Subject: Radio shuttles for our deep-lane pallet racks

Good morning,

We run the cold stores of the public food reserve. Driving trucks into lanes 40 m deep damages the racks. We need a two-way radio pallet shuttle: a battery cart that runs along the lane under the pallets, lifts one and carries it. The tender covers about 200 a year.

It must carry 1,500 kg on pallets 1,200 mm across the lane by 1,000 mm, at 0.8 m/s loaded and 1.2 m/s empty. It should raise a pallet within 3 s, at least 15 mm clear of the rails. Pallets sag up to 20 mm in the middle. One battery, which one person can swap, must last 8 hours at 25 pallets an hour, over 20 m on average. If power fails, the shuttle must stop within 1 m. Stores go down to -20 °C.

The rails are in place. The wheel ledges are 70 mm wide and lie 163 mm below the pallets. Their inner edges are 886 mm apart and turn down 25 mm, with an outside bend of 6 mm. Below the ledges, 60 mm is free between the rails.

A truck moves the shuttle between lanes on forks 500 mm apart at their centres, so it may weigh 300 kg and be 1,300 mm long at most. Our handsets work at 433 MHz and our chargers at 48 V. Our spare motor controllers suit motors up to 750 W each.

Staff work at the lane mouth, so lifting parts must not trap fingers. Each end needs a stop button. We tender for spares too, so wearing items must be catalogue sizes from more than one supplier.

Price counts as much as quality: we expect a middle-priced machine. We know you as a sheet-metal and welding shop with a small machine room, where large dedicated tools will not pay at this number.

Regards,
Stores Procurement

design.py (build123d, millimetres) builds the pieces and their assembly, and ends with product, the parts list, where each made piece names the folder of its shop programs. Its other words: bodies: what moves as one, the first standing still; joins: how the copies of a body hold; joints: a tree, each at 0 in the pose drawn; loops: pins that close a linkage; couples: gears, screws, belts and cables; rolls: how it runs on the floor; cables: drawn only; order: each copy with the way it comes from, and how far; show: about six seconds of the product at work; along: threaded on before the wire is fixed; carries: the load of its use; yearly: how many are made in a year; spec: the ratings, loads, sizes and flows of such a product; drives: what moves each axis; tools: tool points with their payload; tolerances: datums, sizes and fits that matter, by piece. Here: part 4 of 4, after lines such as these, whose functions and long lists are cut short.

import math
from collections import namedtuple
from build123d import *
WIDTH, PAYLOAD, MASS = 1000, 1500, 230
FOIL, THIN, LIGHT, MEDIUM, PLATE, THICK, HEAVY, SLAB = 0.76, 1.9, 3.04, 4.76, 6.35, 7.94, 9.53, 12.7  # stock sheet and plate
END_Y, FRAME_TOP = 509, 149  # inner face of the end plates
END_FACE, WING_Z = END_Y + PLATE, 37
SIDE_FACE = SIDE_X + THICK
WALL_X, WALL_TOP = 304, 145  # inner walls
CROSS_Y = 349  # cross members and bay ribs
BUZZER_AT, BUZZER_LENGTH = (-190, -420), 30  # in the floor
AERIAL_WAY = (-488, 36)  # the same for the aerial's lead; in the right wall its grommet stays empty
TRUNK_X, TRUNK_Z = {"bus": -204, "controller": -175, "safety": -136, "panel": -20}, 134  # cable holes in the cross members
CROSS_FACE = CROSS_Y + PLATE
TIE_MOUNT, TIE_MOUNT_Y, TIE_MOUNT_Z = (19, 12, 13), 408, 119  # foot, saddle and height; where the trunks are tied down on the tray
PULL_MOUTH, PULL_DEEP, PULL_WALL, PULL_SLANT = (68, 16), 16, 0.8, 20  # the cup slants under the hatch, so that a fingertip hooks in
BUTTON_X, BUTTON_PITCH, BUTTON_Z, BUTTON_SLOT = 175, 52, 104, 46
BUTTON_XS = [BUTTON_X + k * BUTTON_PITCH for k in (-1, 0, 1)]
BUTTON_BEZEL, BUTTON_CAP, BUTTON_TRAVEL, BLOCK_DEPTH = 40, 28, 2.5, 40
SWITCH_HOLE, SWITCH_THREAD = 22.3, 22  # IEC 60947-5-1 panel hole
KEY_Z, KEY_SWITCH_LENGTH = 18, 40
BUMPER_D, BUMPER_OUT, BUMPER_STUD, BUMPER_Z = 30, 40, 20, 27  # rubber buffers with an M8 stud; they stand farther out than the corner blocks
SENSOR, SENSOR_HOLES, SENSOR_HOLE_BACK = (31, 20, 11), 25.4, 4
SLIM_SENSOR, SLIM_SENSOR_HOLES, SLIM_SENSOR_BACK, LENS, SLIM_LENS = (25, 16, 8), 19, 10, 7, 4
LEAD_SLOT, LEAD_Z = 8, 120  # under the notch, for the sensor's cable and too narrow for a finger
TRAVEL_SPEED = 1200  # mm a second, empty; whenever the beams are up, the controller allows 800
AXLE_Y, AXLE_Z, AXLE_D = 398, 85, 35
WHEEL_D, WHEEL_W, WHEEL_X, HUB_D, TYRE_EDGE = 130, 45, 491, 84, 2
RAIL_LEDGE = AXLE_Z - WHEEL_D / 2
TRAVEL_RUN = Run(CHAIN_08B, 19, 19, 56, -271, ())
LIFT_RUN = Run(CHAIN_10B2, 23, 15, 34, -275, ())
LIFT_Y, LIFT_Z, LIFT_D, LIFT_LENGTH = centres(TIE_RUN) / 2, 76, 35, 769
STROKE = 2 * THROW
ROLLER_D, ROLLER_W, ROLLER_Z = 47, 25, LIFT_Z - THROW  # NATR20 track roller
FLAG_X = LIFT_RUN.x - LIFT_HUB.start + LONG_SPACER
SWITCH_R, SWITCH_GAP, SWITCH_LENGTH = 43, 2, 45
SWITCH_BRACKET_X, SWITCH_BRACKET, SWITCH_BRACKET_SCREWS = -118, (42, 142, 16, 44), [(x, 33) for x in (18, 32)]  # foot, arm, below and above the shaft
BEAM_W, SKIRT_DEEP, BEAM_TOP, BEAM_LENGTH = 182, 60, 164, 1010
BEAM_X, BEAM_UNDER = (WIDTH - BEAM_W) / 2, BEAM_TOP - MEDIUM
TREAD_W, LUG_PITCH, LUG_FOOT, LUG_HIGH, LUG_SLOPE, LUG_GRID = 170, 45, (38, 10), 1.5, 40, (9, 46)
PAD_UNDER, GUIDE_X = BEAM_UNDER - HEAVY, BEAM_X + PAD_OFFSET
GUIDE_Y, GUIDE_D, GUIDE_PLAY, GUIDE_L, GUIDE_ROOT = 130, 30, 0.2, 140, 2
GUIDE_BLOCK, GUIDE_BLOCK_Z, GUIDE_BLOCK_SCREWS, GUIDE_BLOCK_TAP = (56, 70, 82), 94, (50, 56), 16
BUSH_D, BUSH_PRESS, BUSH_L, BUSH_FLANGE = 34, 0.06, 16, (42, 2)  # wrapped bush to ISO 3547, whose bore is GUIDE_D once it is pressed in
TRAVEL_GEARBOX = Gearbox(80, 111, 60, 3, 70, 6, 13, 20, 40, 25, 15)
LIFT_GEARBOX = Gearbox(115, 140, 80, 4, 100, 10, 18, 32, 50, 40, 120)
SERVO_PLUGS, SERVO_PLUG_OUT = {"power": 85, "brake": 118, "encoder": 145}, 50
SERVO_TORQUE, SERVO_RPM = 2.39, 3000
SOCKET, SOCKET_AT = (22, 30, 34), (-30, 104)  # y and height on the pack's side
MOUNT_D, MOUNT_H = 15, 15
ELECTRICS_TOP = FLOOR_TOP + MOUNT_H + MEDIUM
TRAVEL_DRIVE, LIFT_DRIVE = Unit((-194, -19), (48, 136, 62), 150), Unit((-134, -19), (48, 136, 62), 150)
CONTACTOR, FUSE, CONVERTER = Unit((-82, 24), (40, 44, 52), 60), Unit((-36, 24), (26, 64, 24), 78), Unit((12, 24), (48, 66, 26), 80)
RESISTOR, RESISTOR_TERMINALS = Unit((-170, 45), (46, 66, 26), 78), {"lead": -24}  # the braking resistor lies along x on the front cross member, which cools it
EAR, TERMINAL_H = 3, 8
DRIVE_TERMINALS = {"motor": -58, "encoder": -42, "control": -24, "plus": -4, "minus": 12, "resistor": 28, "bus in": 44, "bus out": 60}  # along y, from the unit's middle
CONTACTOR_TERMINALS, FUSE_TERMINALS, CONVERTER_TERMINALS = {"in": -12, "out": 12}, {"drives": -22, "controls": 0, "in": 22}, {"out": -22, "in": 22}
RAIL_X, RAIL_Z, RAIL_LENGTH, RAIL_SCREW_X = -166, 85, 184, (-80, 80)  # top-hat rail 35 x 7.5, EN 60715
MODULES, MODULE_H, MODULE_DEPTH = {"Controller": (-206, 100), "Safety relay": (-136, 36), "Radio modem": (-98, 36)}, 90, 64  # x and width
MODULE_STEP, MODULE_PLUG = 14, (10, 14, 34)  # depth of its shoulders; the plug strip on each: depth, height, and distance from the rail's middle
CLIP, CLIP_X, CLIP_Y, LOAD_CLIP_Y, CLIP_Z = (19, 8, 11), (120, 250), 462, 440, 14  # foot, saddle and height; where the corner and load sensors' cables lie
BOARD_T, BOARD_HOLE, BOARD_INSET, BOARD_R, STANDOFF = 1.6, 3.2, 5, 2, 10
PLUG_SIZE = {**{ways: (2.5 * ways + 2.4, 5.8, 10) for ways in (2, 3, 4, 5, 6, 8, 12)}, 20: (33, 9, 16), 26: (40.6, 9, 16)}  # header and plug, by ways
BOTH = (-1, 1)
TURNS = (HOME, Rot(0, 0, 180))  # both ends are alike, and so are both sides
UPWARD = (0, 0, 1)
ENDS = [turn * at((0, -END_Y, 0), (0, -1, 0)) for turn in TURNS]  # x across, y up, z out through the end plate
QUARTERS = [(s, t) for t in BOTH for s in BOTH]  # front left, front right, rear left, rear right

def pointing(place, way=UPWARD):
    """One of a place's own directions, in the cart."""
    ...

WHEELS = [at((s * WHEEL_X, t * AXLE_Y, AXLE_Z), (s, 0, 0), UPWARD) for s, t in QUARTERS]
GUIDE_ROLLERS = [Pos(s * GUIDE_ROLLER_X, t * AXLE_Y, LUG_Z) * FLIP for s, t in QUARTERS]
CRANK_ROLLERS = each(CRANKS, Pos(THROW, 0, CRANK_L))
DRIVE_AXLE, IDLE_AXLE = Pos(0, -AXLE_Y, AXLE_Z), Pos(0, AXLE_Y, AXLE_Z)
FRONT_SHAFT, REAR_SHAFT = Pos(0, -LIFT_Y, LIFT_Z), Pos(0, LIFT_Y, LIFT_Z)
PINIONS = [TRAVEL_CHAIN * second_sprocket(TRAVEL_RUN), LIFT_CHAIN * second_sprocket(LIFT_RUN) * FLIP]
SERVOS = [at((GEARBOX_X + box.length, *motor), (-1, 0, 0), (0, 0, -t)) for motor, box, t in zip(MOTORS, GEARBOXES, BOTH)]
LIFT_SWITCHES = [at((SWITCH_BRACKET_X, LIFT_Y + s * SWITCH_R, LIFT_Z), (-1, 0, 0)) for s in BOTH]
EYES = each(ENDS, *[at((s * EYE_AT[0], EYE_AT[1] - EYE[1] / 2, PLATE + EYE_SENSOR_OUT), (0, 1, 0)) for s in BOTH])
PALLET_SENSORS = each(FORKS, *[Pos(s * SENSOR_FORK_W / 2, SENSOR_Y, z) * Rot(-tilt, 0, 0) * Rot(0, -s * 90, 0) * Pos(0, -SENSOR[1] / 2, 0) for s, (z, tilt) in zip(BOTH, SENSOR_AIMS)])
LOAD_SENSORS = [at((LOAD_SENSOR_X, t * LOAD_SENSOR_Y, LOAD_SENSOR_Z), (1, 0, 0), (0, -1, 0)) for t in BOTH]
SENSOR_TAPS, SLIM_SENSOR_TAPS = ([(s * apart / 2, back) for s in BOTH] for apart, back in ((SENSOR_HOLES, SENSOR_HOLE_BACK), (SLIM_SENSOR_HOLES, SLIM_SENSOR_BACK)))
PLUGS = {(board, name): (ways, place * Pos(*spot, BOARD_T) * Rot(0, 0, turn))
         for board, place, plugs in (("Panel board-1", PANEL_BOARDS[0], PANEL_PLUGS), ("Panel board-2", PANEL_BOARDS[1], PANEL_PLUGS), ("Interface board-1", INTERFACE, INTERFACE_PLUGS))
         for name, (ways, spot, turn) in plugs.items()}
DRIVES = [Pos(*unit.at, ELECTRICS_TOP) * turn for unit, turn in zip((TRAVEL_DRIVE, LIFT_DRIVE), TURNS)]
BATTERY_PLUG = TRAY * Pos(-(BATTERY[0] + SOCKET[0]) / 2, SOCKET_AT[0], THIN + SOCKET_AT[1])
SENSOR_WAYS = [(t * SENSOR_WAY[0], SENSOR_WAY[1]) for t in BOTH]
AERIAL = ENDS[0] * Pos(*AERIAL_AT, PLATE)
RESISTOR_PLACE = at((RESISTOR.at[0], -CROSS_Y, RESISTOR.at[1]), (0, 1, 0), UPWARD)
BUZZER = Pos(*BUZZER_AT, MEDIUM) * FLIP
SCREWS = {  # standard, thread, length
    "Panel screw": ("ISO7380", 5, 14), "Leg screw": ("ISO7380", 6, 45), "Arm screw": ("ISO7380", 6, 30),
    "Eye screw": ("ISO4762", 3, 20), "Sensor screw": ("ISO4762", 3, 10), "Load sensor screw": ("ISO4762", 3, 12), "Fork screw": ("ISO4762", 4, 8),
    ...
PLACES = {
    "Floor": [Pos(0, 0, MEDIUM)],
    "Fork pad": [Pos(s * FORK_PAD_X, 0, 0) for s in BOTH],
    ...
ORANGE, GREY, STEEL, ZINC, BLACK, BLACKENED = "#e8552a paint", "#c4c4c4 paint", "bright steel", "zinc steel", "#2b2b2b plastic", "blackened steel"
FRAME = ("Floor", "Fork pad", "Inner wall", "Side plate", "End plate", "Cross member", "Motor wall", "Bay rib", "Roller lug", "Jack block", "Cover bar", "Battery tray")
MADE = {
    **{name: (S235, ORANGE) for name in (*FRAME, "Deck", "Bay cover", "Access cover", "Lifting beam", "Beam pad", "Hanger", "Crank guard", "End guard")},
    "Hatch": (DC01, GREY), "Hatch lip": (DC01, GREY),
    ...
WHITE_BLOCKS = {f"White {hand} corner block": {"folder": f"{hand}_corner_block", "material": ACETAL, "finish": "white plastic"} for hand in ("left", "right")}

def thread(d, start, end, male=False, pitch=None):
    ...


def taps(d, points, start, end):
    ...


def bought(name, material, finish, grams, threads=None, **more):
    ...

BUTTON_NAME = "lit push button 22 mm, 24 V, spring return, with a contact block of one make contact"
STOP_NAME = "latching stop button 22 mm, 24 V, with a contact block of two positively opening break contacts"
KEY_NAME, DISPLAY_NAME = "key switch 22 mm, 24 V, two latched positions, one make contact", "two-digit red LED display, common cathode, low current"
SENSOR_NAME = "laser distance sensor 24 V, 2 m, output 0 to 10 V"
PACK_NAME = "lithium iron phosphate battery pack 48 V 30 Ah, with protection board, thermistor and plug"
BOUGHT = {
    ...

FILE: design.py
    "Circlip": bought("shaft circlip DIN 471 20 x 1.2, groove 19 x 1.3", "spring steel", BLACKENED, 1.3, flexible=True),
    "Lift switch": bought("inductive proximity sensor M12, 24 V, 4 mm", "brass", "nickel", 30, [thread(12, (0, 0, 0), (0, 0, -25), True, 1)]),
    "Guide bush": bought(f"flanged PTFE-lined steel bush ISO 3547, {GUIDE_D} x {BUSH_D} x {BUSH_L}, flange {BUSH_FLANGE[0]} x {BUSH_FLANGE[1]}", "steel, bronze and PTFE", "bronze", 32),
    "Battery": bought(PACK_NAME, "steel case", "#30507a paint", 19900), "Battery plug": bought(PACK_NAME, "PC", "grey plastic", 100),
    "Battery screw": bought("knurled thumb screw M6 x 12, with collar, head 24 x 15", "steel", ZINC, 28, [thread(6, (0, 0, 0), (0, 0, -12), True)]),
    "Bumper": bought(f"rubber buffer {BUMPER_D} x {BUMPER_OUT}, with stud M8 x {BUMPER_STUD}", "rubber on steel", "black rubber", 60, [thread(8, (0, 0, 0), (0, 0, -BUMPER_STUD), True)]),
    "Rubber mount": bought("rubber buffer mount 15 x 15 M4, two tapped holes", "rubber on steel", "black rubber", 7, taps(4, [(0, 0)], 0, 6.8) + taps(4, [(0, 0)], MOUNT_H, MOUNT_H - 6.8)),
    "Servo drive": bought("servo drive 48 V, 20 A, 60 A peak, CAN, 24 V logic supply, two-channel safe torque off, brake output and chopper", "aluminium", "#3a3d42 paint", 650),
    "Braking resistor": bought("braking resistor 3 ohm 100 W, aluminium-housed", "aluminium", "aluminium", 150),
    "Contactor": bought("DC contactor 48 V 100 A, coil 24 V, with mirror contact", "PBT-GF30", BLACK, 350),
    "Fuse block": bought("fuse block 58 V, with fuses of 60 A and 5 A", "PA6-GF30", BLACK, 90),
    "Converter": bought("DC-DC converter 48 V to 24 V 100 W, common minus, with remote on input", "aluminium", "aluminium", 200),
    "Standoff": bought("brass board standoff M3 x 10, male-female", "brass", "brass", 2,
                       [thread(3, (0, 0, 0), (0, 0, -6), True), thread(3, (0, 0, STANDOFF), (0, 0, STANDOFF - 7))]),
    **{f"Plug {ways}-way": bought(f"keyed header and plug, {ways} ways, 3 A", "PA6", "white plastic", ways / 2) for ways in PLUG_SIZE},
    "Display": bought(DISPLAY_NAME, "PC", "#151515 plastic", 18), "Display digit": bought(DISPLAY_NAME, "epoxy", "#f0404a plastic", 0.1),
    "Top-hat rail": bought(f"top-hat rail 35 x 7.5, EN 60715, {RAIL_LENGTH} long", "steel", ZINC, 60),
    "Controller": bought("PLC 24 V 6 W, CAN, 16 inputs, 12 of them 0 to 10 V, 12 outputs, for top-hat rail", "PC-ABS", "#4a5058 plastic", 350),
    "Safety relay": bought("two-channel safety relay 24 V 2 W, monitored reset, one instant and two 1 s delayed contacts, for top-hat rail", "PC-ABS", "yellow plastic", 180),
    "Radio modem": bought("radio modem 433 MHz, 24 V 1 W, for top-hat rail", "PC-ABS", "grey plastic", 120),
    "Aerial": bought("right-angle stub aerial 433 MHz, M8 bulkhead", "TPE on brass", BLACK, 20, [thread(8, (0, 0, 0), (0, 0, -PLATE - 6), True)]),
    **{name: bought(unit, "PC", "white plastic", 12, [thread(SWITCH_THREAD, (0, 0, 0), (0, 0, -PLATE - 12), True, 1)]) for name, unit in (("Button body", BUTTON_NAME), ("Stop button body", STOP_NAME))},
    "Green cap": bought(BUTTON_NAME, "PC", "#3cc83c plastic", 4), "Red cap": bought(STOP_NAME, "PC", "#ee4050 plastic", 4), "Yellow cap": bought(BUTTON_NAME, "PC", "#ecdc3c plastic", 4),
    **{name: bought(unit, "PA6", BLACK, 35, [thread(SWITCH_THREAD, (0, 0, 0), (0, 0, 14), False, 1)]) for name, unit in (("Contact block", BUTTON_NAME), ("Stop contact block", STOP_NAME))},
    "Key switch": bought(KEY_NAME, "zinc and PA6", BLACK, 45, [thread(SWITCH_THREAD, (0, 0, 0), (0, 0, -20), True, 1)]),
    "Switch key": bought(KEY_NAME, "PC", "#c9b9b4 plastic", 25),
    "Buzzer": bought("panel buzzer 22 mm, 24 V 20 mA, 85 dB", "ABS", BLACK, 12, [thread(SWITCH_THREAD, (0, 0, 0), (0, 0, -15), True, 1)]),
    **{name: bought("panel nut M22 x 1, 26 across flats", "brass", "nickel", 7, [thread(SWITCH_THREAD, (0, 0, 0), (0, 0, 4), False, 1)]) for name in ("Key switch nut", "Buzzer nut")},
    "Load sensor": bought("subminiature laser distance sensor 24 V, 0.2 m, output 0 to 10 V", "PBT-GF30", "#151515 plastic", 10, taps(3, SLIM_SENSOR_TAPS, 0, SLIM_SENSOR[2])),
    **{name: bought(SENSOR_NAME, "PBT-GF30", finish, 20, taps(3, SENSOR_TAPS, 0, SENSOR[2])) for name, finish in (("Lane sensor", "#151515 plastic"), ("Pallet sensor", "#2050a0 plastic"))}}


def copies(*names):
    return [f"{name}-{k}" for name in names for k in range(1, len(PLACES[name]) + 1)]


def share(names, part, parts):
    """The copies that fall to one of so many equal parts of the cart."""
    return [copy for name in names for k, copy in enumerate(copies(name)) if k * parts // len(PLACES[name]) == part]


def side(names, s):
    """The copies on the left or on the right."""
    return [copy for name in names for copy, place in zip(copies(name), PLACES[name]) if place.position.X * s > 0]


def joined(first, second, kind):
    """Each copy of the first with the nearest copy of the second."""
    nearest = [min(zip(copies(second), PLACES[second]), key=lambda other: (other[1].position - place.position).length)[0] for place in PLACES[first]]
    return [[a, b, kind] for a, b in zip(copies(first), nearest)]


def welded(first, *others):
    return [[a, b, "weld"] for a in copies(first) for b in copies(*others)]


def hinge(name, on, place, way=(1, 0, 0), **more):
    return {"name": name, "type": "hinge", "on": on, "moves": more.pop("moves", name), "at": list(place.position), "axis": list(way), **more}


AXLE_PARTS = ("Axle bearing inner ring", "Axle bearing grub", "Wheel key", "Wheel hub", "Tyre", "End washer", "Wheel screw")
SHAFT_PARTS = ("Lift bearing inner ring", "Lift bearing grub", "Crank", "Cross pin", "Crank roller inner ring", "Circlip", "Tie sprocket", "Tie key")
BEAM_PARTS = ("Lifting beam", "Tread", "Beam pad", "Hanger", "Crank guard", "End guard", "Cam track", "Keeper", "Track screw", "Guide pin", "Guide pin screw")
CAPS = ("Green cap", "Red cap", "Yellow cap")
CONTROLS = {f"{end} {name.lower()}": (f"{name}-{k + 1}", PLACES[name][k]) for k, end in enumerate(("front", "rear")) for name in (*CAPS, "Switch key")}
SIDES, SHAFTS = {"left": -1, "right": 1}, ("front lift shaft", "rear lift shaft")
CORNER_NAMES = [f"{end} {hand}" for end in ("front", "rear") for hand in SIDES]
GRUBS = dict(zip(("drive axle", "travel pinion", "rear lift shaft", "lift pinion", "front tie", "rear tie"), copies("Sprocket screw")))
BODIES = {
    "frame": copies(*FRAME, "Guide rib"),
    "drive axle": share(AXLE_PARTS, 0, 2) + copies("Drive axle", "Axle sprocket", "Axle key") + ["Long spacer-1", GRUBS["drive axle"]],
    "idle axle": share(AXLE_PARTS, 1, 2) + copies("Idle axle"),
    "travel pinion": copies("Travel pinion", "Travel gearbox output") + [GRUBS["travel pinion"]],
    "travel rotor": ["Servo rotor-1", "Travel gearbox input-1"],
    "front lift shaft": share(SHAFT_PARTS, 0, 2) + copies("Front lift shaft") + ["Short spacer-1", GRUBS["front tie"]],
    "rear lift shaft": share(SHAFT_PARTS, 1, 2) + copies("Rear lift shaft", "Lift sprocket", "Lift key", "Lift flag", "Flag key", "Flag screw")
    + ["Short spacer-2", "Short spacer-3", "Long spacer-2", GRUBS["rear lift shaft"], GRUBS["rear tie"]],
    "lift pinion": copies("Lift pinion", "Lift gearbox output", "Pinion shim", "Pinion key", "Pinion washer", "Pinion screw") + [GRUBS["lift pinion"]],
    "lift rotor": ["Servo rotor-2", "Lift gearbox input-1"],
    **{f"{hand} beam": side(BEAM_PARTS, s) for hand, s in SIDES.items()},
    **{f"{corner} crank roller": [copy] for corner, copy in zip(CORNER_NAMES, copies("Crank roller outer ring"))},
    **{f"{corner} guide roller": [copy] for corner, copy in zip(CORNER_NAMES, copies("Guide roller"))},
    **{name: [copy] for name, (copy, _) in CONTROLS.items()}}

JOINS = [
    *welded("Floor", "Fork pad", "Inner wall", "End plate", "Cross member", "Motor wall", "Battery tray"), *welded("End plate", "Side plate", "Inner wall", "Fork pad"),
    *welded("Cross member", "Inner wall", "Motor wall"), *welded("Jack block", "Motor wall"),
    *joined("Bay rib", "Inner wall", "weld"), *joined("Bay rib", "Side plate", "weld"), *joined("Roller lug", "Side plate", "weld"),
    *joined("Guide rib", "Inner wall", "weld"), *joined("Guide rib", "Side plate", "weld"),
    *joined("Cover bar", "Inner wall", "weld"), *joined("Cover bar", "Side plate", "weld"),
    *joined("Beam pad", "Lifting beam", "weld"), *joined("Hanger", "Beam pad", "weld"), *joined("Crank guard", "Lifting beam", "weld"), *joined("End guard", "Lifting beam", "weld"), *joined("Hatch lip", "Hatch", "weld"),
    *joined("Well guide", "Deck", "weld"),
    *joined("Tread", "Lifting beam", "glue"),  # all over, with an elastic adhesive that bears the cold store's shrinkage
    *joined("Cable clip", "Floor", "glue"), *joined("Tie mount", "Cable tray", "glue"),
    *joined("Nameplate", "End panel", "glue"), *joined("Display bezel", "End panel", "glue"), *joined("Window", "End plate", "glue"),
    *joined("Tyre", "Wheel hub", "overmould"),
    *joined("Clinch nut", "Battery tray", "press"), *joined("Guide bush", "Guide block", "press"), *joined("Cross pin", "Crank", "press"),
    *joined("Axle bearing dowel", "Axle bearing housing", "press"), *joined("Guide dowel", "Guide block", "press"),
    *joined("Hatch pull", "Hatch", "snap"), ["Hatch-1", "Deck-1", "rests"], *[["Deck-1", wall, "rests"] for wall in copies("Cross member", "Motor wall")],
    *[[f"{name}-1", "Top-hat rail-1", "snap"] for name in MODULES],
    *[[copy, board, "solder"] for ways in PLUG_SIZE for copy, board in zip(copies(f"Plug {ways}-way"), [b for (b, _), (size, _) in PLUGS.items() if size == ways])],
    *joined("Display", "Panel board", "solder")]

LATCHES = {f"{part}-{k}": {"holds_by": [f"{part}-{k}", f"{unit}-{k}"]} for part, unit in (("Red cap", "Stop button body"), ("Switch key", "Key switch")) for k in (1, 2)}
LIFT_RATIO = LIFT_GEARBOX.ratio * LIFT_RUN.first / LIFT_RUN.second
JOINTS = [
    hinge("travel", "frame", DRIVE_AXLE, moves="drive axle"), hinge("idle axle", "frame", IDLE_AXLE),
    hinge("travel pinion", "frame", PINIONS[0]), hinge("travel rotor", "frame", SERVOS[0]),
    hinge("lift", "frame", REAR_SHAFT, moves="rear lift shaft", range=[0, 180]), hinge("front lift shaft", "frame", FRONT_SHAFT),
    hinge("lift pinion", "frame", PINIONS[1]), hinge("lift rotor", "frame", SERVOS[1]),
    *[{"name": f"{hand} beam", "type": "slide", "on": "frame", "moves": f"{hand} beam", "at": [s * GUIDE_X, 0, GUIDE_BLOCK_Z], "axis": [0, 0, 1], "range": [0, STROKE]} for hand, s in SIDES.items()],
    *[hinge(f"{corner} crank roller", SHAFTS[t > 0], place) for corner, (s, t), place in zip(CORNER_NAMES, QUARTERS, CRANK_ROLLERS)],
    *[hinge(f"{corner} guide roller", "frame", place, UPWARD) for corner, place in zip(CORNER_NAMES, GUIDE_ROLLERS)],
    *[{**hinge(name, "frame", place, pointing(place, (0, 0, -1)), range=[0, 90]), **({} if "key" in name else {"type": "slide", "range": [0, BUTTON_TRAVEL]}), **LATCHES.get(copy, {})}
      for name, (copy, place) in CONTROLS.items()]]
LOOPS = [{"between": [f"{corner.split()[1]} beam", f"{corner} crank roller"], "at": [s * BEAM_X, t * LIFT_Y, ROLLER_Z], "axis": [1, 0, 0], "type": "slot", "along": [0, 1, 0]}
         for corner, (s, t) in zip(CORNER_NAMES, QUARTERS)]
COUPLES = [
    {"follows": "travel pinion", "drive": "travel", "between": ["Travel pinion-1", "Axle sprocket-1"], "belt": "Travel chain-1", "ratio": TRAVEL_RUN.first / TRAVEL_RUN.second},
    {"follows": "travel rotor", "drive": "travel pinion", "ratio": TRAVEL_GEARBOX.ratio, "between": ["Travel gearbox input-1", "Travel gearbox output-1"], "unit": True},
    {"follows": "lift pinion", "drive": "lift", "between": ["Lift pinion-1", "Lift sprocket-1"], "belt": "Lift chain-1", "ratio": LIFT_RUN.first / LIFT_RUN.second},
    {"follows": "lift rotor", "drive": "lift pinion", "ratio": LIFT_GEARBOX.ratio, "between": ["Lift gearbox input-1", "Lift gearbox output-1"], "unit": True},
    {"follows": "front lift shaft", "drive": "lift", "between": ["Tie sprocket-1", "Tie sprocket-2"], "belt": "Tie chain-1", "ratio": 1}]


def drive(joint, servo, ratio, efficiency, overload, most=math.inf):
    """The drive's current limit is overload times the rated current; the controller allows most degrees a second."""
    rated, speed = round(SERVO_TORQUE * ratio * efficiency), round(min(most, 6 * SERVO_RPM / ratio))
    return {"joint": joint, "by": [f"Servo stator-{servo}", f"Servo rotor-{servo}"], "rated": rated, "peak": round(overload * rated), "speed": speed, "brake": True}


def cable(d, colour, *points):
    """A cable along straight runs, each corner rounded to a radius of three and a half diameters."""
    points = [Vector(point) for point in points]
    ways = [(b - a).normalized() for a, b in zip(points, points[1:])]
    stations = [(points[0], ways[0])]
    for corner, before, after in zip(points[1:], ways, ways[1:]):
        back = 3.5 * d * math.tan(math.radians(before.get_angle(after)) / 2)
        stations += [(corner - before * back, before), (corner + after * back, after)]
    stations.append((points[-1], ways[-1]))
    return {"d": d, "finish": f"{colour} rubber", "through": [["frame", [round(v, 2) for v in point], [round(v, 3) for v in way]] for point, way in stations]}


def spot(place, x=0, y=0, z=0):
    return (place * Pos(x, y, z)).position


def over(point, z):
    return Vector(point.X, point.Y, z)


def bridge(start, z, end):
    """Up from one terminal, across at height z and down to the other."""
    return start, over(start, z), over(end, z), end


def terminal(unit, y, x=0):
    return Vector(unit.at[0] + x, unit.at[1] + y, ELECTRICS_TOP + unit.size[2] + TERMINAL_H)


def on_drive(number, name, x=0):
    return spot(DRIVES[number], x, DRIVE_TERMINALS[name], TRAVEL_DRIVE.size[2] + TERMINAL_H)


def on_servo(number, name):
    return spot(SERVOS[number], 0, SERVO_PLUG_OUT, -SERVO_PLUGS[name])


def on_plug(name, board="Interface board-1"):
    ways, place = PLUGS[board, name]
    return spot(place, z=PLUG_SIZE[ways][2])


def on_module(x, s):
    """In the upper or the lower plug strip of a module on the rail, at x in the cart."""
    deep, _, out = MODULE_PLUG
    return Vector(x, MODULE_DEPTH - MODULE_STEP + deep - END_Y, RAIL_Z + s * out)


def to_servo(start, z, y, end):
    """Up from a terminal to height z, across to y in front of a plug, and into it."""
    return start, over(start, z), (end.X, y, z), (end.X, y, end.Z), end


def motor_lead(number, y):
    """Over the drives, then down and along the servo at y."""
    start, end = on_drive(number, "motor"), on_servo(number, "power")
    return start, over(start, 125), (LIFT_DRIVE.at[0] + 40 * number, y, 125), (end.X - 48, y, end.Z), (end.X, y, end.Z), end


def onto_tray(x, t):
    """Through a cross member and down onto the tray over the front or the rear axle."""
    return (x, t * (CROSS_FACE + 12), TRUNK_Z), (x, t * (TIE_MOUNT_Y - 16), TIE_MOUNT_Z)


def to_module(way):
    """Along the front tray and straight on into a module's upper plug strip."""
    x = TRUNK_X[way]
    return (x, -CROSS_Y + 60, TRUNK_Z), *onto_tray(x, -1), on_module(x, 1)


def trunk(name, number, t):
    """From the interface board, along a tray and down behind its lip to a panel board."""
    start, end, x, y = on_plug(name), on_plug("trunk", f"Panel board-{number}"), TRUNK_X["panel"], t * (END_Y - 64)
    return start, over(start, TRUNK_Z), (x, t * 200, TRUNK_Z), *onto_tray(x, t), (x, y, TIE_MOUNT_Z), (end.X, y, end.Z), end

def load_lead(number, t):
    """Out of the wall's notch, down to the clips on the floor and along to a panel board."""
    tail, end, y = spot(LOAD_SENSORS[number - 1], 0, SLIM_SENSOR[1], SLIM_SENSOR[2] / 2), on_plug("load", f"Panel board-{number}"), t * LOAD_CLIP_Y
    x = CLIP_X[1] + 25
    return tail, over(tail, LEAD_Z), (x, tail.Y, LEAD_Z), (x, y, CLIP_Z), (CLIP_X[0] - 25, y, CLIP_Z), (CLIP_X[0] - 50, y, end.Z), (end.X, y, end.Z), end


def end_cables(number):
    """What hangs on one panel board; drawn for the front and turned for the rear."""
    def plug(name):
        return on_plug(name, "Panel board-1")

    def into(name, y):
        return (plug(name).X, y, plug(name).Z), plug(name)

    runs = []
    for name, x in zip(("green", "red", "yellow"), BUTTON_XS):
        runs.append([(x, BLOCK_DEPTH - END_Y, BUTTON_Z), (x, 57 - END_Y, BUTTON_Z), (x, 57 - END_Y, plug(name).Z), *into(name, 57 - END_Y)])
    runs.append([(0, KEY_SWITCH_LENGTH - END_FACE, KEY_Z), (0, 51 - END_Y, KEY_Z), *into("key", 51 - END_Y)])
    for name, s, eye in zip(("left eye", "right eye"), BOTH, EYES):
        back, (y, z) = spot(eye, 0, SENSOR[1], SENSOR[2] / 2), SENSOR_WAYS[0]
        runs.append([back, (back.X, y, back.Z), (s * (SIDE_FACE + 10), y, z), (s * (WALL_X - 20), y, z), (s * (WALL_X - 20), -CLIP_Y, CLIP_Z), (s * 78, -CLIP_Y, CLIP_Z), (s * 64, -CLIP_Y, plug(name).Z), *into(name, -CLIP_Y)])
    for name, sensor, tail in zip(("pallet", "edge"), PALLET_SENSORS, (14, 16)):
        bend = spot(sensor, 0, SENSOR[1] + tail, SENSOR[2] / 2)
        runs.append([spot(sensor, 0, SENSOR[1], SENSOR[2] / 2), bend, *into(name, bend.Y)])
    return [cable(3, "black", *[spot(TURNS[number], *point) for point in run]) for run in runs]


# Supply rails
#   48 V, 60 A fuse: battery pack -> fuse block -> contactor -> lift drive -> travel drive; minus from the pack to both drives (10 mm2).
#     The travel drive's chopper and the braking resistor take what the pack refuses, for both drives.
#   48 V, 5 A fuse: fuse block -> converter; minus from the pack. On to the interface board, whose relay and 50 ohm PTC precharge the drives,
#     through a 2 A fuse and a short double-insulated lead to the contactor's output.
#   24 V, 3 A fuse, 2.2 A drawn: converter -> interface board -> controller, safety relay, the drives' logic, brakes, contactor coil, sensors and both panel boards.
#     The converter's cable has four cores: 24 V, minus, the pack's voltage, and the remote input.
#   5 V, 0.2 A: the regulator on each panel board -> its shift registers and display.
# Loads and inputs
#   Travel and lift servo, 20 A, limited to 60 A and 30 A: each on its own drive, by a motor cable (3 x 2.5 mm2) and an encoder cable; the drives hang on the controller's CAN bus.
#     Each drive's control cable, from the interface board: 24 V, minus, both channels of safe torque off, quick stop, and its brake output.
#   Both brakes, 0.5 A each: fed through the safety relay, by the brake cables; a transistor on the interface board lifts each only while its drive holds the motor.
#   Precharge relay's coil: fed through the safety relay; the controller closes it, by a transistor on the interface board, for 2 s at most.
#   Contactor coil: fed and switched likewise; it closes if the drives report 90 % of the pack's voltage in that time, else the cart stays off and shows the fault.
#   Red stop buttons of both ends: in series, on two channels, through the panel boards and trunks to the safety relay. Its instant contact makes both drives
#     brake and tells the controller; 1 s later its two delayed contacts take away the drives' torque, the contactor and both brakes' supply.
#   Reset: only by a green button, through the contactor's mirror contact, so that neither a released stop button nor a welded contactor lets the cart start.
#   Key switches of both ends: in series from minus to the converter's remote input; either one takes the 24 V away, and with it the contactor and both brakes drop.
#   Green and yellow buttons; lane, pallet and load sensors, 0 to 10 V each: panel board -> trunk -> interface board -> controller cable -> controller inputs.
#   Lift switches, down and up: interface board -> controller inputs.
#   Radio modem: 24 V and serial data from the controller, in one cable; its aerial by a coaxial lead.
#   Buzzer: an output of the controller, by a cable of two cores.
PLUS, MINUS = (spot(BATTERY_PLUG, 0, 1.5 * SOCKET[1], z) for z in (8, -8))
CONTROL_MINUS, CONVERTER_MINUS = spot(BATTERY_PLUG, 6, 1.5 * SOCKET[1], -14), terminal(CONVERTER, CONVERTER_TERMINALS["in"], 3)
FUSE_IN, COIL = terminal(FUSE, FUSE_TERMINALS["in"]), Vector(on_plug("contactor").X, CONTACTOR.at[1] - CONTACTOR.size[1] / 2, ELECTRICS_TOP + 44)
SWITCH_TAILS = [spot(place, z=SWITCH_BRACKET_X - FLAG_X - SLAB - SWITCH_GAP - SWITCH_LENGTH) for place in LIFT_SWITCHES]
MODULE_TOP, BUZZER_PLUG = RAIL_Z + MODULE_H / 2, on_module(BUZZER_AT[0], -1)
AERIAL_END, RESISTOR_END = spot(AERIAL, z=-PLATE - 6), spot(RESISTOR_PLACE, 0, RESISTOR_TERMINALS["lead"], RESISTOR.size[2] + TERMINAL_H)
HIGH_WAY = 142  # cables that cross over the others, under the deck
CABLES = [
    cable(6, "red", PLUS, (PLUS.X, FUSE_IN.Y, PLUS.Z), over(FUSE_IN, PLUS.Z), FUSE_IN),
    cable(6, "red", *bridge(terminal(FUSE, FUSE_TERMINALS["drives"]), 108, terminal(CONTACTOR, CONTACTOR_TERMINALS["in"]))),
    cable(6, "red", *bridge(terminal(CONTACTOR, CONTACTOR_TERMINALS["out"], -2), 118, on_drive(1, "plus", -3.5))),
    cable(3, "red", *bridge(on_plug("contactor") + Vector(8, 0, 0), 120, terminal(CONTACTOR, CONTACTOR_TERMINALS["out"], 3.5))),
    cable(6, "red", *bridge(on_drive(1, "plus", 3.5), 118, on_drive(0, "plus"))),
    cable(6, "black", MINUS, (MINUS.X, 38, MINUS.Z), (12, 38, MINUS.Z), (-10, on_drive(1, "minus").Y, 118), over(on_drive(1, "minus", -3.5), 118), on_drive(1, "minus", -3.5)),
    cable(6, "black", *bridge(on_drive(1, "minus", 3.5), 126, on_drive(0, "minus"))),
    cable(3, "red", *bridge(terminal(FUSE, FUSE_TERMINALS["controls"]), 78, terminal(CONVERTER, CONVERTER_TERMINALS["in"], -3))),
    cable(3, "black", CONTROL_MINUS, (CONTROL_MINUS.X, CONVERTER_MINUS.Y, CONTROL_MINUS.Z), over(CONVERTER_MINUS, CONTROL_MINUS.Z), CONVERTER_MINUS),
    cable(4, "grey", *bridge(terminal(CONVERTER, CONVERTER_TERMINALS["out"]), 78, on_plug("supply"))),
    cable(4, "red", *to_servo(on_drive(0, "resistor"), HIGH_WAY, RESISTOR_END.Y + 17, RESISTOR_END)),
    *[cable(4, "yellow", *bridge(on_plug(f"{name} drive"), TRUNK_Z, on_drive(number, "control"))) for number, name in enumerate(("travel", "lift"))],
    cable(4, "grey", on_plug("contactor"), over(on_plug("contactor"), COIL.Z), COIL),
    cable(8, "orange", *motor_lead(0, -84)),
    cable(8, "orange", *motor_lead(1, 59)),
    cable(5, "green", *to_servo(on_drive(0, "encoder"), 126, -80, on_servo(0, "encoder"))),
    cable(5, "green", *to_servo(on_drive(1, "encoder"), 127, 66, on_servo(1, "encoder"))),
    cable(3, "black", *to_servo(on_plug("travel brake"), 60, -94, on_servo(0, "brake"))),
    cable(3, "black", on_plug("lift brake"), over(on_plug("lift brake"), LIFT_Z), (on_servo(1, "brake").X, 60, LIFT_Z), on_servo(1, "brake")),
    cable(4, "purple", *bridge(on_drive(0, "bus out"), 112, on_drive(1, "bus in"))),
    cable(4, "purple", on_drive(0, "bus in"), over(on_drive(0, "bus in"), TRUNK_Z), (TRUNK_X["bus"], -5, TRUNK_Z), *to_module("bus")),
    cable(6, "grey", on_plug("controller"), over(on_plug("controller"), TRUNK_Z), (TRUNK_X["controller"], -220, TRUNK_Z), *to_module("controller")),
    cable(5, "yellow", on_plug("safety"), over(on_plug("safety"), TRUNK_Z), (TRUNK_X["safety"], -240, TRUNK_Z), *to_module("safety")),
    cable(3, "grey", *bridge(Vector(-170, 30 - END_Y, MODULE_TOP), HIGH_WAY, Vector(-106, 30 - END_Y, MODULE_TOP))),
    cable(3, "black", Vector(-90, 42 - END_Y, MODULE_TOP), (-90, 42 - END_Y, HIGH_WAY), (-272, 42 - END_Y, HIGH_WAY), (-272, *AERIAL_WAY), (AERIAL_END.X, *AERIAL_WAY), AERIAL_END),
    cable(3, "black", BUZZER_PLUG, (*BUZZER_AT, BUZZER_PLUG.Z), spot(BUZZER, z=-BUZZER_LENGTH)),
    *[cable(3, "black", tail, (plug.X, tail.Y, tail.Z), (plug.X, tail.Y, HIGH_WAY), over(plug, HIGH_WAY), plug) for tail, plug in zip(SWITCH_TAILS, map(on_plug, ("down", "up")))],
    cable(7, "grey", *trunk("front trunk", 1, -1)), cable(7, "grey", *trunk("rear trunk", 2, 1)),
    cable(3, "black", *load_lead(1, -1)), cable(3, "black", *load_lead(2, 1)),
    *end_cables(0), *end_cables(1)]


def put(pieces, way, travel, **more):
    return {"put": list(pieces), "from": [round(v, 4) for v in way], "travel": travel, **more}


def fit(name, travel, way=UPWARD, along_with=(), only=None, rise=0):
    """Steps for the copies of a piece, each of which comes from one of its own directions, after it was let down by rise."""
    steps = {}
    for k, place in enumerate(PLACES[name]):
        if only is None or f"{name}-{k + 1}" in only:
            steps.setdefault(tuple(round(v, 4) + 0 for v in pointing(place, way)), []).extend(f"{piece}-{k + 1}" for piece in (name, *along_with))
    return [{"put": pieces, "path": [[v * travel for v in direction], [0, 0, rise]]} if rise else put(pieces, direction, travel) for direction, pieces in steps.items()]


def screw_in(*names, spare=2, **more):
    return [step for name in names for step in fit(name, SCREWS[name][2] + spare, **more)]


def lower(*names, travel=160):
    return [put(copies(name), UPWARD, travel) for name in names]


def build(name, steps, **way_in):
    """A group that is built aside and then put in."""
    return [{"group": name, "steps": steps}, {"put": [f"@{name}"], **way_in}]


def slid_on(copy, s, travel):
    """Over the left or the right end of a shaft."""
    return put([copy], (s, 0, 0), travel)


def shaft_on_bench(number, name, *more):
    """A lift shaft gets its keys, sprockets and spacers on the bench, and is let down into the walls' slots."""
    steps = [{"put": copies(name)}, *more, put([f"Tie key-{number}"], UPWARD, 10), slid_on(f"Tie sprocket-{number}", 1, 120), slid_on(f"Short spacer-{number}", 1, 90)]
    return build(name.lower(), steps, **{"from": [0, 0, 1], "travel": 160})


def closing_in(axis, *names):
    """Plates that come onto their tabs from both sides."""
    return [put([copy for copy, place in zip(copies(name), PLACES[name]) if place.position.dot(axis.direction) * s > 0], axis.direction * s, 12) for name in names for s in BOTH]


def gearmotor(number, name, before=(), after=()):
    """Before and after are steps that go with its pinion."""
    own = share(("Servo stator", "Servo screw", "Motor plate washer", "Motor plate screw"), number, 2)
    steps = [{"put": copies(*[f"{name} gearbox {part}" for part in ("housing", "output", "input")])},
             put([f"Servo {part}-{number + 1}" for part in ("stator", "rotor", "brake", "encoder")], (1, 0, 0), 40), *screw_in("Servo screw", only=own),
             put(copies(f"{name} motor plate"), (-1, 0, 0), 70), *screw_in(f"{name} gearbox screw"),
             *before, put(copies(f"{name} pinion"), (-1, 0, 0), 50), *after, *screw_in("Sprocket screw", only=[GRUBS[f"{name.lower()} pinion"]])]
    return [*build(f"{name.lower()} gearmotor", steps, path=[[64, 0, 0], [0, 0, 160]]), *fit("Motor plate washer", 170, only=own, rise=140), *fit("Motor plate screw", 170, only=own, rise=140)]


def load_sensor(k):
    own = share(("Sensor spacer", "Sensor strap", "Load sensor screw", "Strap screw"), k, 2)
    steps = [{"put": [f"Load sensor-{k + 1}"]}, *fit("Sensor spacer", 10, only=own), *fit("Sensor strap", 10, only=own), *screw_in("Load sensor screw", only=own)]
    return [*build(f"load sensor {k + 1}", steps, **{"from": [0, 0, 1], "travel": 40}), *screw_in("Strap screw", only=own)]


def end_fittings(number):
    own, out = share(("Pallet sensor", "Sensor screw", "Fork screw"), number, 2), pointing(ENDS[number])
    plugs = [copy for copy, board, _ in JOINS if board == f"Panel board-{number + 1}" and copy.startswith("Plug")]
    board = [{"put": [f"Panel board-{number + 1}"]}, put(plugs, -out, 20), put(share(("Display", "Display digit"), number, 2), out, 20)]
    fork = [{"put": [f"Sensor fork-{number + 1}"]}, *fit("Pallet sensor", 45, (0, 1, 0), only=own), *screw_in("Sensor screw", only=own)]
    return [*build(f"panel board {number + 1}", board, path=[list(-out * 30), [0, 0, 140]]), *build(f"sensor fork {number + 1}", fork, path=[list(-out * 10), [0, 0, 80]])]


def beam(hand):
    s = SIDES[hand]
    steps = [{"put": side(["Lifting beam"], s)}, *[put(side([name], s), (0, 0, -1), 70) for name in ("Beam pad", "Hanger", "Crank guard", "End guard", "Guide pin")],
             *screw_in("Guide pin screw", only=side(["Guide pin screw"], s)), put(side(["Tread"], s), UPWARD, 10)]
    return build(f"{hand} beam", steps, **{"from": [0, 0, 1], "travel": 140})


def wheel(k):
    return build(f"wheel {k + 1}", [{"put": [f"Wheel hub-{k + 1}"]}, put([f"Tyre-{k + 1}"], pointing(WHEELS[k]), 50)], **{"from": list(pointing(WHEELS[k])), "travel": 90})


INTERFACE_STEPS = [{"put": copies("Interface board")}, put([copy for copy, board, _ in JOINS if board == "Interface board-1"], UPWARD, 20)]
SWITCH_STEPS = [{"put": copies("Switch bracket")}, *fit("Lift switch", 50), *fit("Switch nut", 50)]
HATCH_STEPS = [{"put": copies("Hatch")}, put(copies("Hatch lip"), (0, 0, -1), 20), *fit("Hatch pull", 20, Vector(UPWARD).rotate(Axis.X, -PULL_SLANT))]
DECK_STEPS = [{"put": copies("Deck")}, put(copies("Well guide"), (0, 0, -1), 20)]
REAR_STEPS = [put(copies("Flag key"), UPWARD, 10), slid_on("Lift flag-1", 1, 540), slid_on("Long spacer-2", -1, 240),
              put(copies("Lift key"), UPWARD, 10), slid_on("Lift sprocket-1", -1, 140), slid_on("Short spacer-3", -1, 90)]
LAST_SCREWS = [copy for copy, place in zip(copies("Guide block screw"), PLACES["Guide block screw"]) if place.position.Y > 0 and place.position.Z < GUIDE_BLOCK_Z]
ORDER = [
    # the frame's plates are put together by their tabs, and welded
    {"put": copies("Motor wall")}, *closing_in(Axis.Y, "Cross member"), *closing_in(Axis.X, "Inner wall", "Bay rib", "Guide rib", "Side plate"),
    *closing_in(Axis.Y, "End plate"), put(copies("Floor"), (0, 0, -1), 12), put(copies("Fork pad"), (0, 0, -1), 10),
    *build("tray", [{"put": copies("Battery tray")}, *fit("Clinch nut", 110)], **{"from": [0, 0, 1], "travel": 160}), *lower("Roller lug", "Jack block", "Cover bar"),
    *fit("Wall grommet", 14), *fit("Side grommet", 14), *fit("Trunk grommet", 14), *lower("Cable clip"), *fit("Buzzer", 35), *fit("Buzzer nut", 35),
    *fit("Aerial", 16), *fit("Aerial nut", 10), *fit("Braking resistor", 10), *screw_in("Resistor screw"),
    # the lift shafts lie in their slots while pads and bearings go onto their ends
    *fit("Lift bearing bolt", 115, only=side(["Lift bearing bolt"], -1), rise=130), *fit("Lift bearing bolt", 55, only=side(["Lift bearing bolt"], 1), rise=130),
    *shaft_on_bench(1, "Front lift shaft"), *shaft_on_bench(2, "Rear lift shaft", *REAR_STEPS), *fit("Bearing pad", 78, rise=130),
    *[{"put": side([f"Lift bearing {part}" for part in ("housing", "outer ring", "inner ring")], s), "path": [[s * 61, 0, 0], [0, 0, 130]]} for s in BOTH],
    *fit("Lift bearing nut", 17), *fit("Lift bearing grub", 8),
    # axle bearings, guides and guide rollers
    put(copies("Axle bearing housing", "Axle bearing outer ring", "Axle bearing inner ring"), UPWARD, 140), *screw_in("Axle bearing bolt"), *fit("Axle bearing dowel", 22), *fit("Axle bearing nut", 25),
    *[step for k in range(4) for step in build(f"guide {k + 1}", [{"put": [f"Guide block-{k + 1}"]}, *fit("Guide bush", 25, only=share(["Guide bush"], k, 4))], **{"from": [0, 0, 1], "travel": 120})],
    *fit("Guide dowel", 22), *screw_in("Guide block screw", only=set(copies("Guide block screw")) - set(LAST_SCREWS)), *fit("Guide roller stud", 40, along_with=["Guide roller"]),
    # the ends, from inside, while the axles are out
    *fit("Standoff", 8, only=copies("Standoff")[:8]), *end_fittings(0), *end_fittings(1), *screw_in("Board screw", only=copies("Board screw")[:8]), *screw_in("Fork screw"),
    *fit("Window", 10), *fit("End panel", 20), *screw_in("Panel screw"), *fit("Nameplate", 5), *fit("Display bezel", 5),
    *fit("Bumper", 25), *fit("Bumper nut", 80, rise=140), *load_sensor(0), *load_sensor(1),
    *fit("Top-hat rail", 10), *screw_in("Rail screw", spare=20, rise=80),
    *[put(share(("Button body", "Stop button body", *CAPS), k, 2), pointing(ENDS[k]), 30) for k in range(2)], *fit("Contact block", 16), *fit("Stop contact block", 16),
    *fit("Key switch", 50, along_with=["Switch key"]), *fit("Key switch nut", 36, rise=150),
    *[step for name in ("Left corner block", "Right corner block", *WHITE_BLOCKS) for step in fit(name, 50)], *fit("Leg sleeve", 42), *fit("Arm sleeve", 27),
    *screw_in("Leg screw", "Arm screw"), *fit("Lane sensor", 40, (0, -1, 0)), *screw_in("Eye screw"),
    # the axles are pushed through their bearings, under the cable trays; the drive axle's sprocket then goes over its key and up to the spacer
    {"put": ["Long spacer-1"], "path": [[80, 0, 0], [0, 0, 140]]}, *lower("Axle sprocket"),
    *fit("Cable tray", 8, (0, -1, 0), rise=80), *screw_in("Cable tray screw", spare=78, rise=80),
    *lower("Tie mount"), *[step for name in MODULES for step in fit(name, 10, rise=120)],
    put(copies("Drive axle", "Idle axle"), (1, 0, 0), 1000), put(copies("Axle key"), UPWARD, 10, aside={"Axle sprocket-1": [28, 0, 0]}), *fit("Axle bearing grub", 8),
    *screw_in("Sprocket screw", only=[GRUBS[name] for name in ("drive axle", "rear lift shaft", "front tie", "rear tie")]), *screw_in("Flag screw"),
    *fit("Crank", 100), *lower("Cross pin"), *fit("Crank roller inner ring", 50, along_with=["Crank roller outer ring"]), *fit("Circlip", 20), *fit("Access cover", 10), *screw_in("Access screw"),
    # gearmotors and chains
    *gearmotor(0, "Travel"), *gearmotor(1, "Lift", [*fit("Pinion shim", 50), *fit("Pinion key", 10)], [*fit("Pinion washer", 10), *screw_in("Pinion screw")]),
    *build("lift switches", SWITCH_STEPS, **{"from": [0, 0, 1], "travel": 140}), *screw_in("Bracket screw"),
    {"put": copies("Travel chain", "Lift chain", "Tie chain"), "in_place": "threaded"},
    *screw_in("Jack screw", spare=10, rise=130, only=["Jack screw-1"]), *screw_in("Jack screw", spare=30, rise=130, only=["Jack screw-2"]), *fit("Jack nut", 40, rise=130),
    *fit("Guard post", 50, rise=140), *lower("Chain guard"), *screw_in("Guard screw"),
    # electrics
    *lower("Rubber mount", "Electrical plate"), *screw_in("Mount screw", "Plate screw"), *lower("Servo drive", "Contactor", "Fuse block", "Converter"), *screw_in("Unit screw"),
    *fit("Standoff", 8, only=copies("Standoff")[8:]), *build("interface board", INTERFACE_STEPS, **{"from": [0, 0, 1], "travel": 140}), *screw_in("Board screw", only=copies("Board screw")[8:]),
    # wheels, deck and beams
    *lower("Wheel key"), *[step for k in range(4) for step in wheel(k)], *fit("End washer", 20), *screw_in("Wheel screw"),
    *build("deck", DECK_STEPS, **{"from": [0, 0, 1], "travel": 160}), *fit("Deck screw", 130), *lower("Cam track"), *beam("left"), *beam("right"), *screw_in("Guide block screw", only=LAST_SCREWS),
    put(copies("Keeper"), (0, 0, -1), 40), *screw_in("Track screw"),
    put(copies("Bay cover"), (0, 0, -1), 20), *screw_in("Cover screw"),
    # battery and hatch
    *lower("Battery"), *fit("Battery screw", 14), *fit("Battery plug", 20, (0, 1, 0)), *build("hatch", HATCH_STEPS, **{"from": [0, 0, 1], "travel": 40})]

product = {
    "name": "Radio pallet shuttle, 1,500 kg",
    "yearly": 200,
    "pieces": {**{name: {"folder": name.lower().replace(" ", "_"), "material": material, "finish": finish} for name, (material, finish) in MADE.items()}, **WHITE_BLOCKS, **BOUGHT},
    "bodies": BODIES,
    "joins": JOINS,
    "tolerances": {"together": [["Inner wall", "Bearing pad"]]},
    "joints": JOINTS,
    "loops": LOOPS,
    "couples": COUPLES,
    # The wheels roll on the rack's rails, RAIL_LEDGE above the belly, and not on the floor
    "rolls": {"along": [0, 1, 0], "wheels": [["travel", "Tyre-1"], ["idle axle", "Tyre-3"]], "driven_by": "travel"},
    "drives": [drive("travel", 1, TRAVEL_GEARBOX.ratio, 0.92, 3, math.degrees(TRAVEL_SPEED / (WHEEL_D / 2))), drive("lift", 2, LIFT_RATIO, 0.85, 1.5)],
    "tools": [{"on": tread, "at": [s * BEAM_X, 0, BEAM_TOP + LIGHT + LUG_HIGH], "payload_kg": PAYLOAD / 2} for tread, s in zip(copies("Tread"), BOTH)],
    "carries": [{"on": copies("Tread"), "newtons": 10 * PAYLOAD}],
    "cables": CABLES,
    "order": ORDER,
    "show": [{"move": {"travel": 360}, "seconds": 1.4}, {"move": {"lift": 180}, "seconds": 1.9}, {"move": {"travel": 0}, "seconds": 1.6}, {"move": {"lift": 0}, "seconds": 1.9}],
    "spec": {"size": [WIDTH, None, None], "grams": 1000 * MASS, "volts": 48, "watts": 750, "run_hours": 8,
             "loads": [{"on": tyre, "newtons": 10 * (PAYLOAD + MASS) / 4, "way": [0, 0, 1], "at": [s * (WHEEL_X - WHEEL_W / 2), t * AXLE_Y, RAIL_LEDGE]} for tyre, (s, t) in zip(copies("Tyre"), QUARTERS)]}}
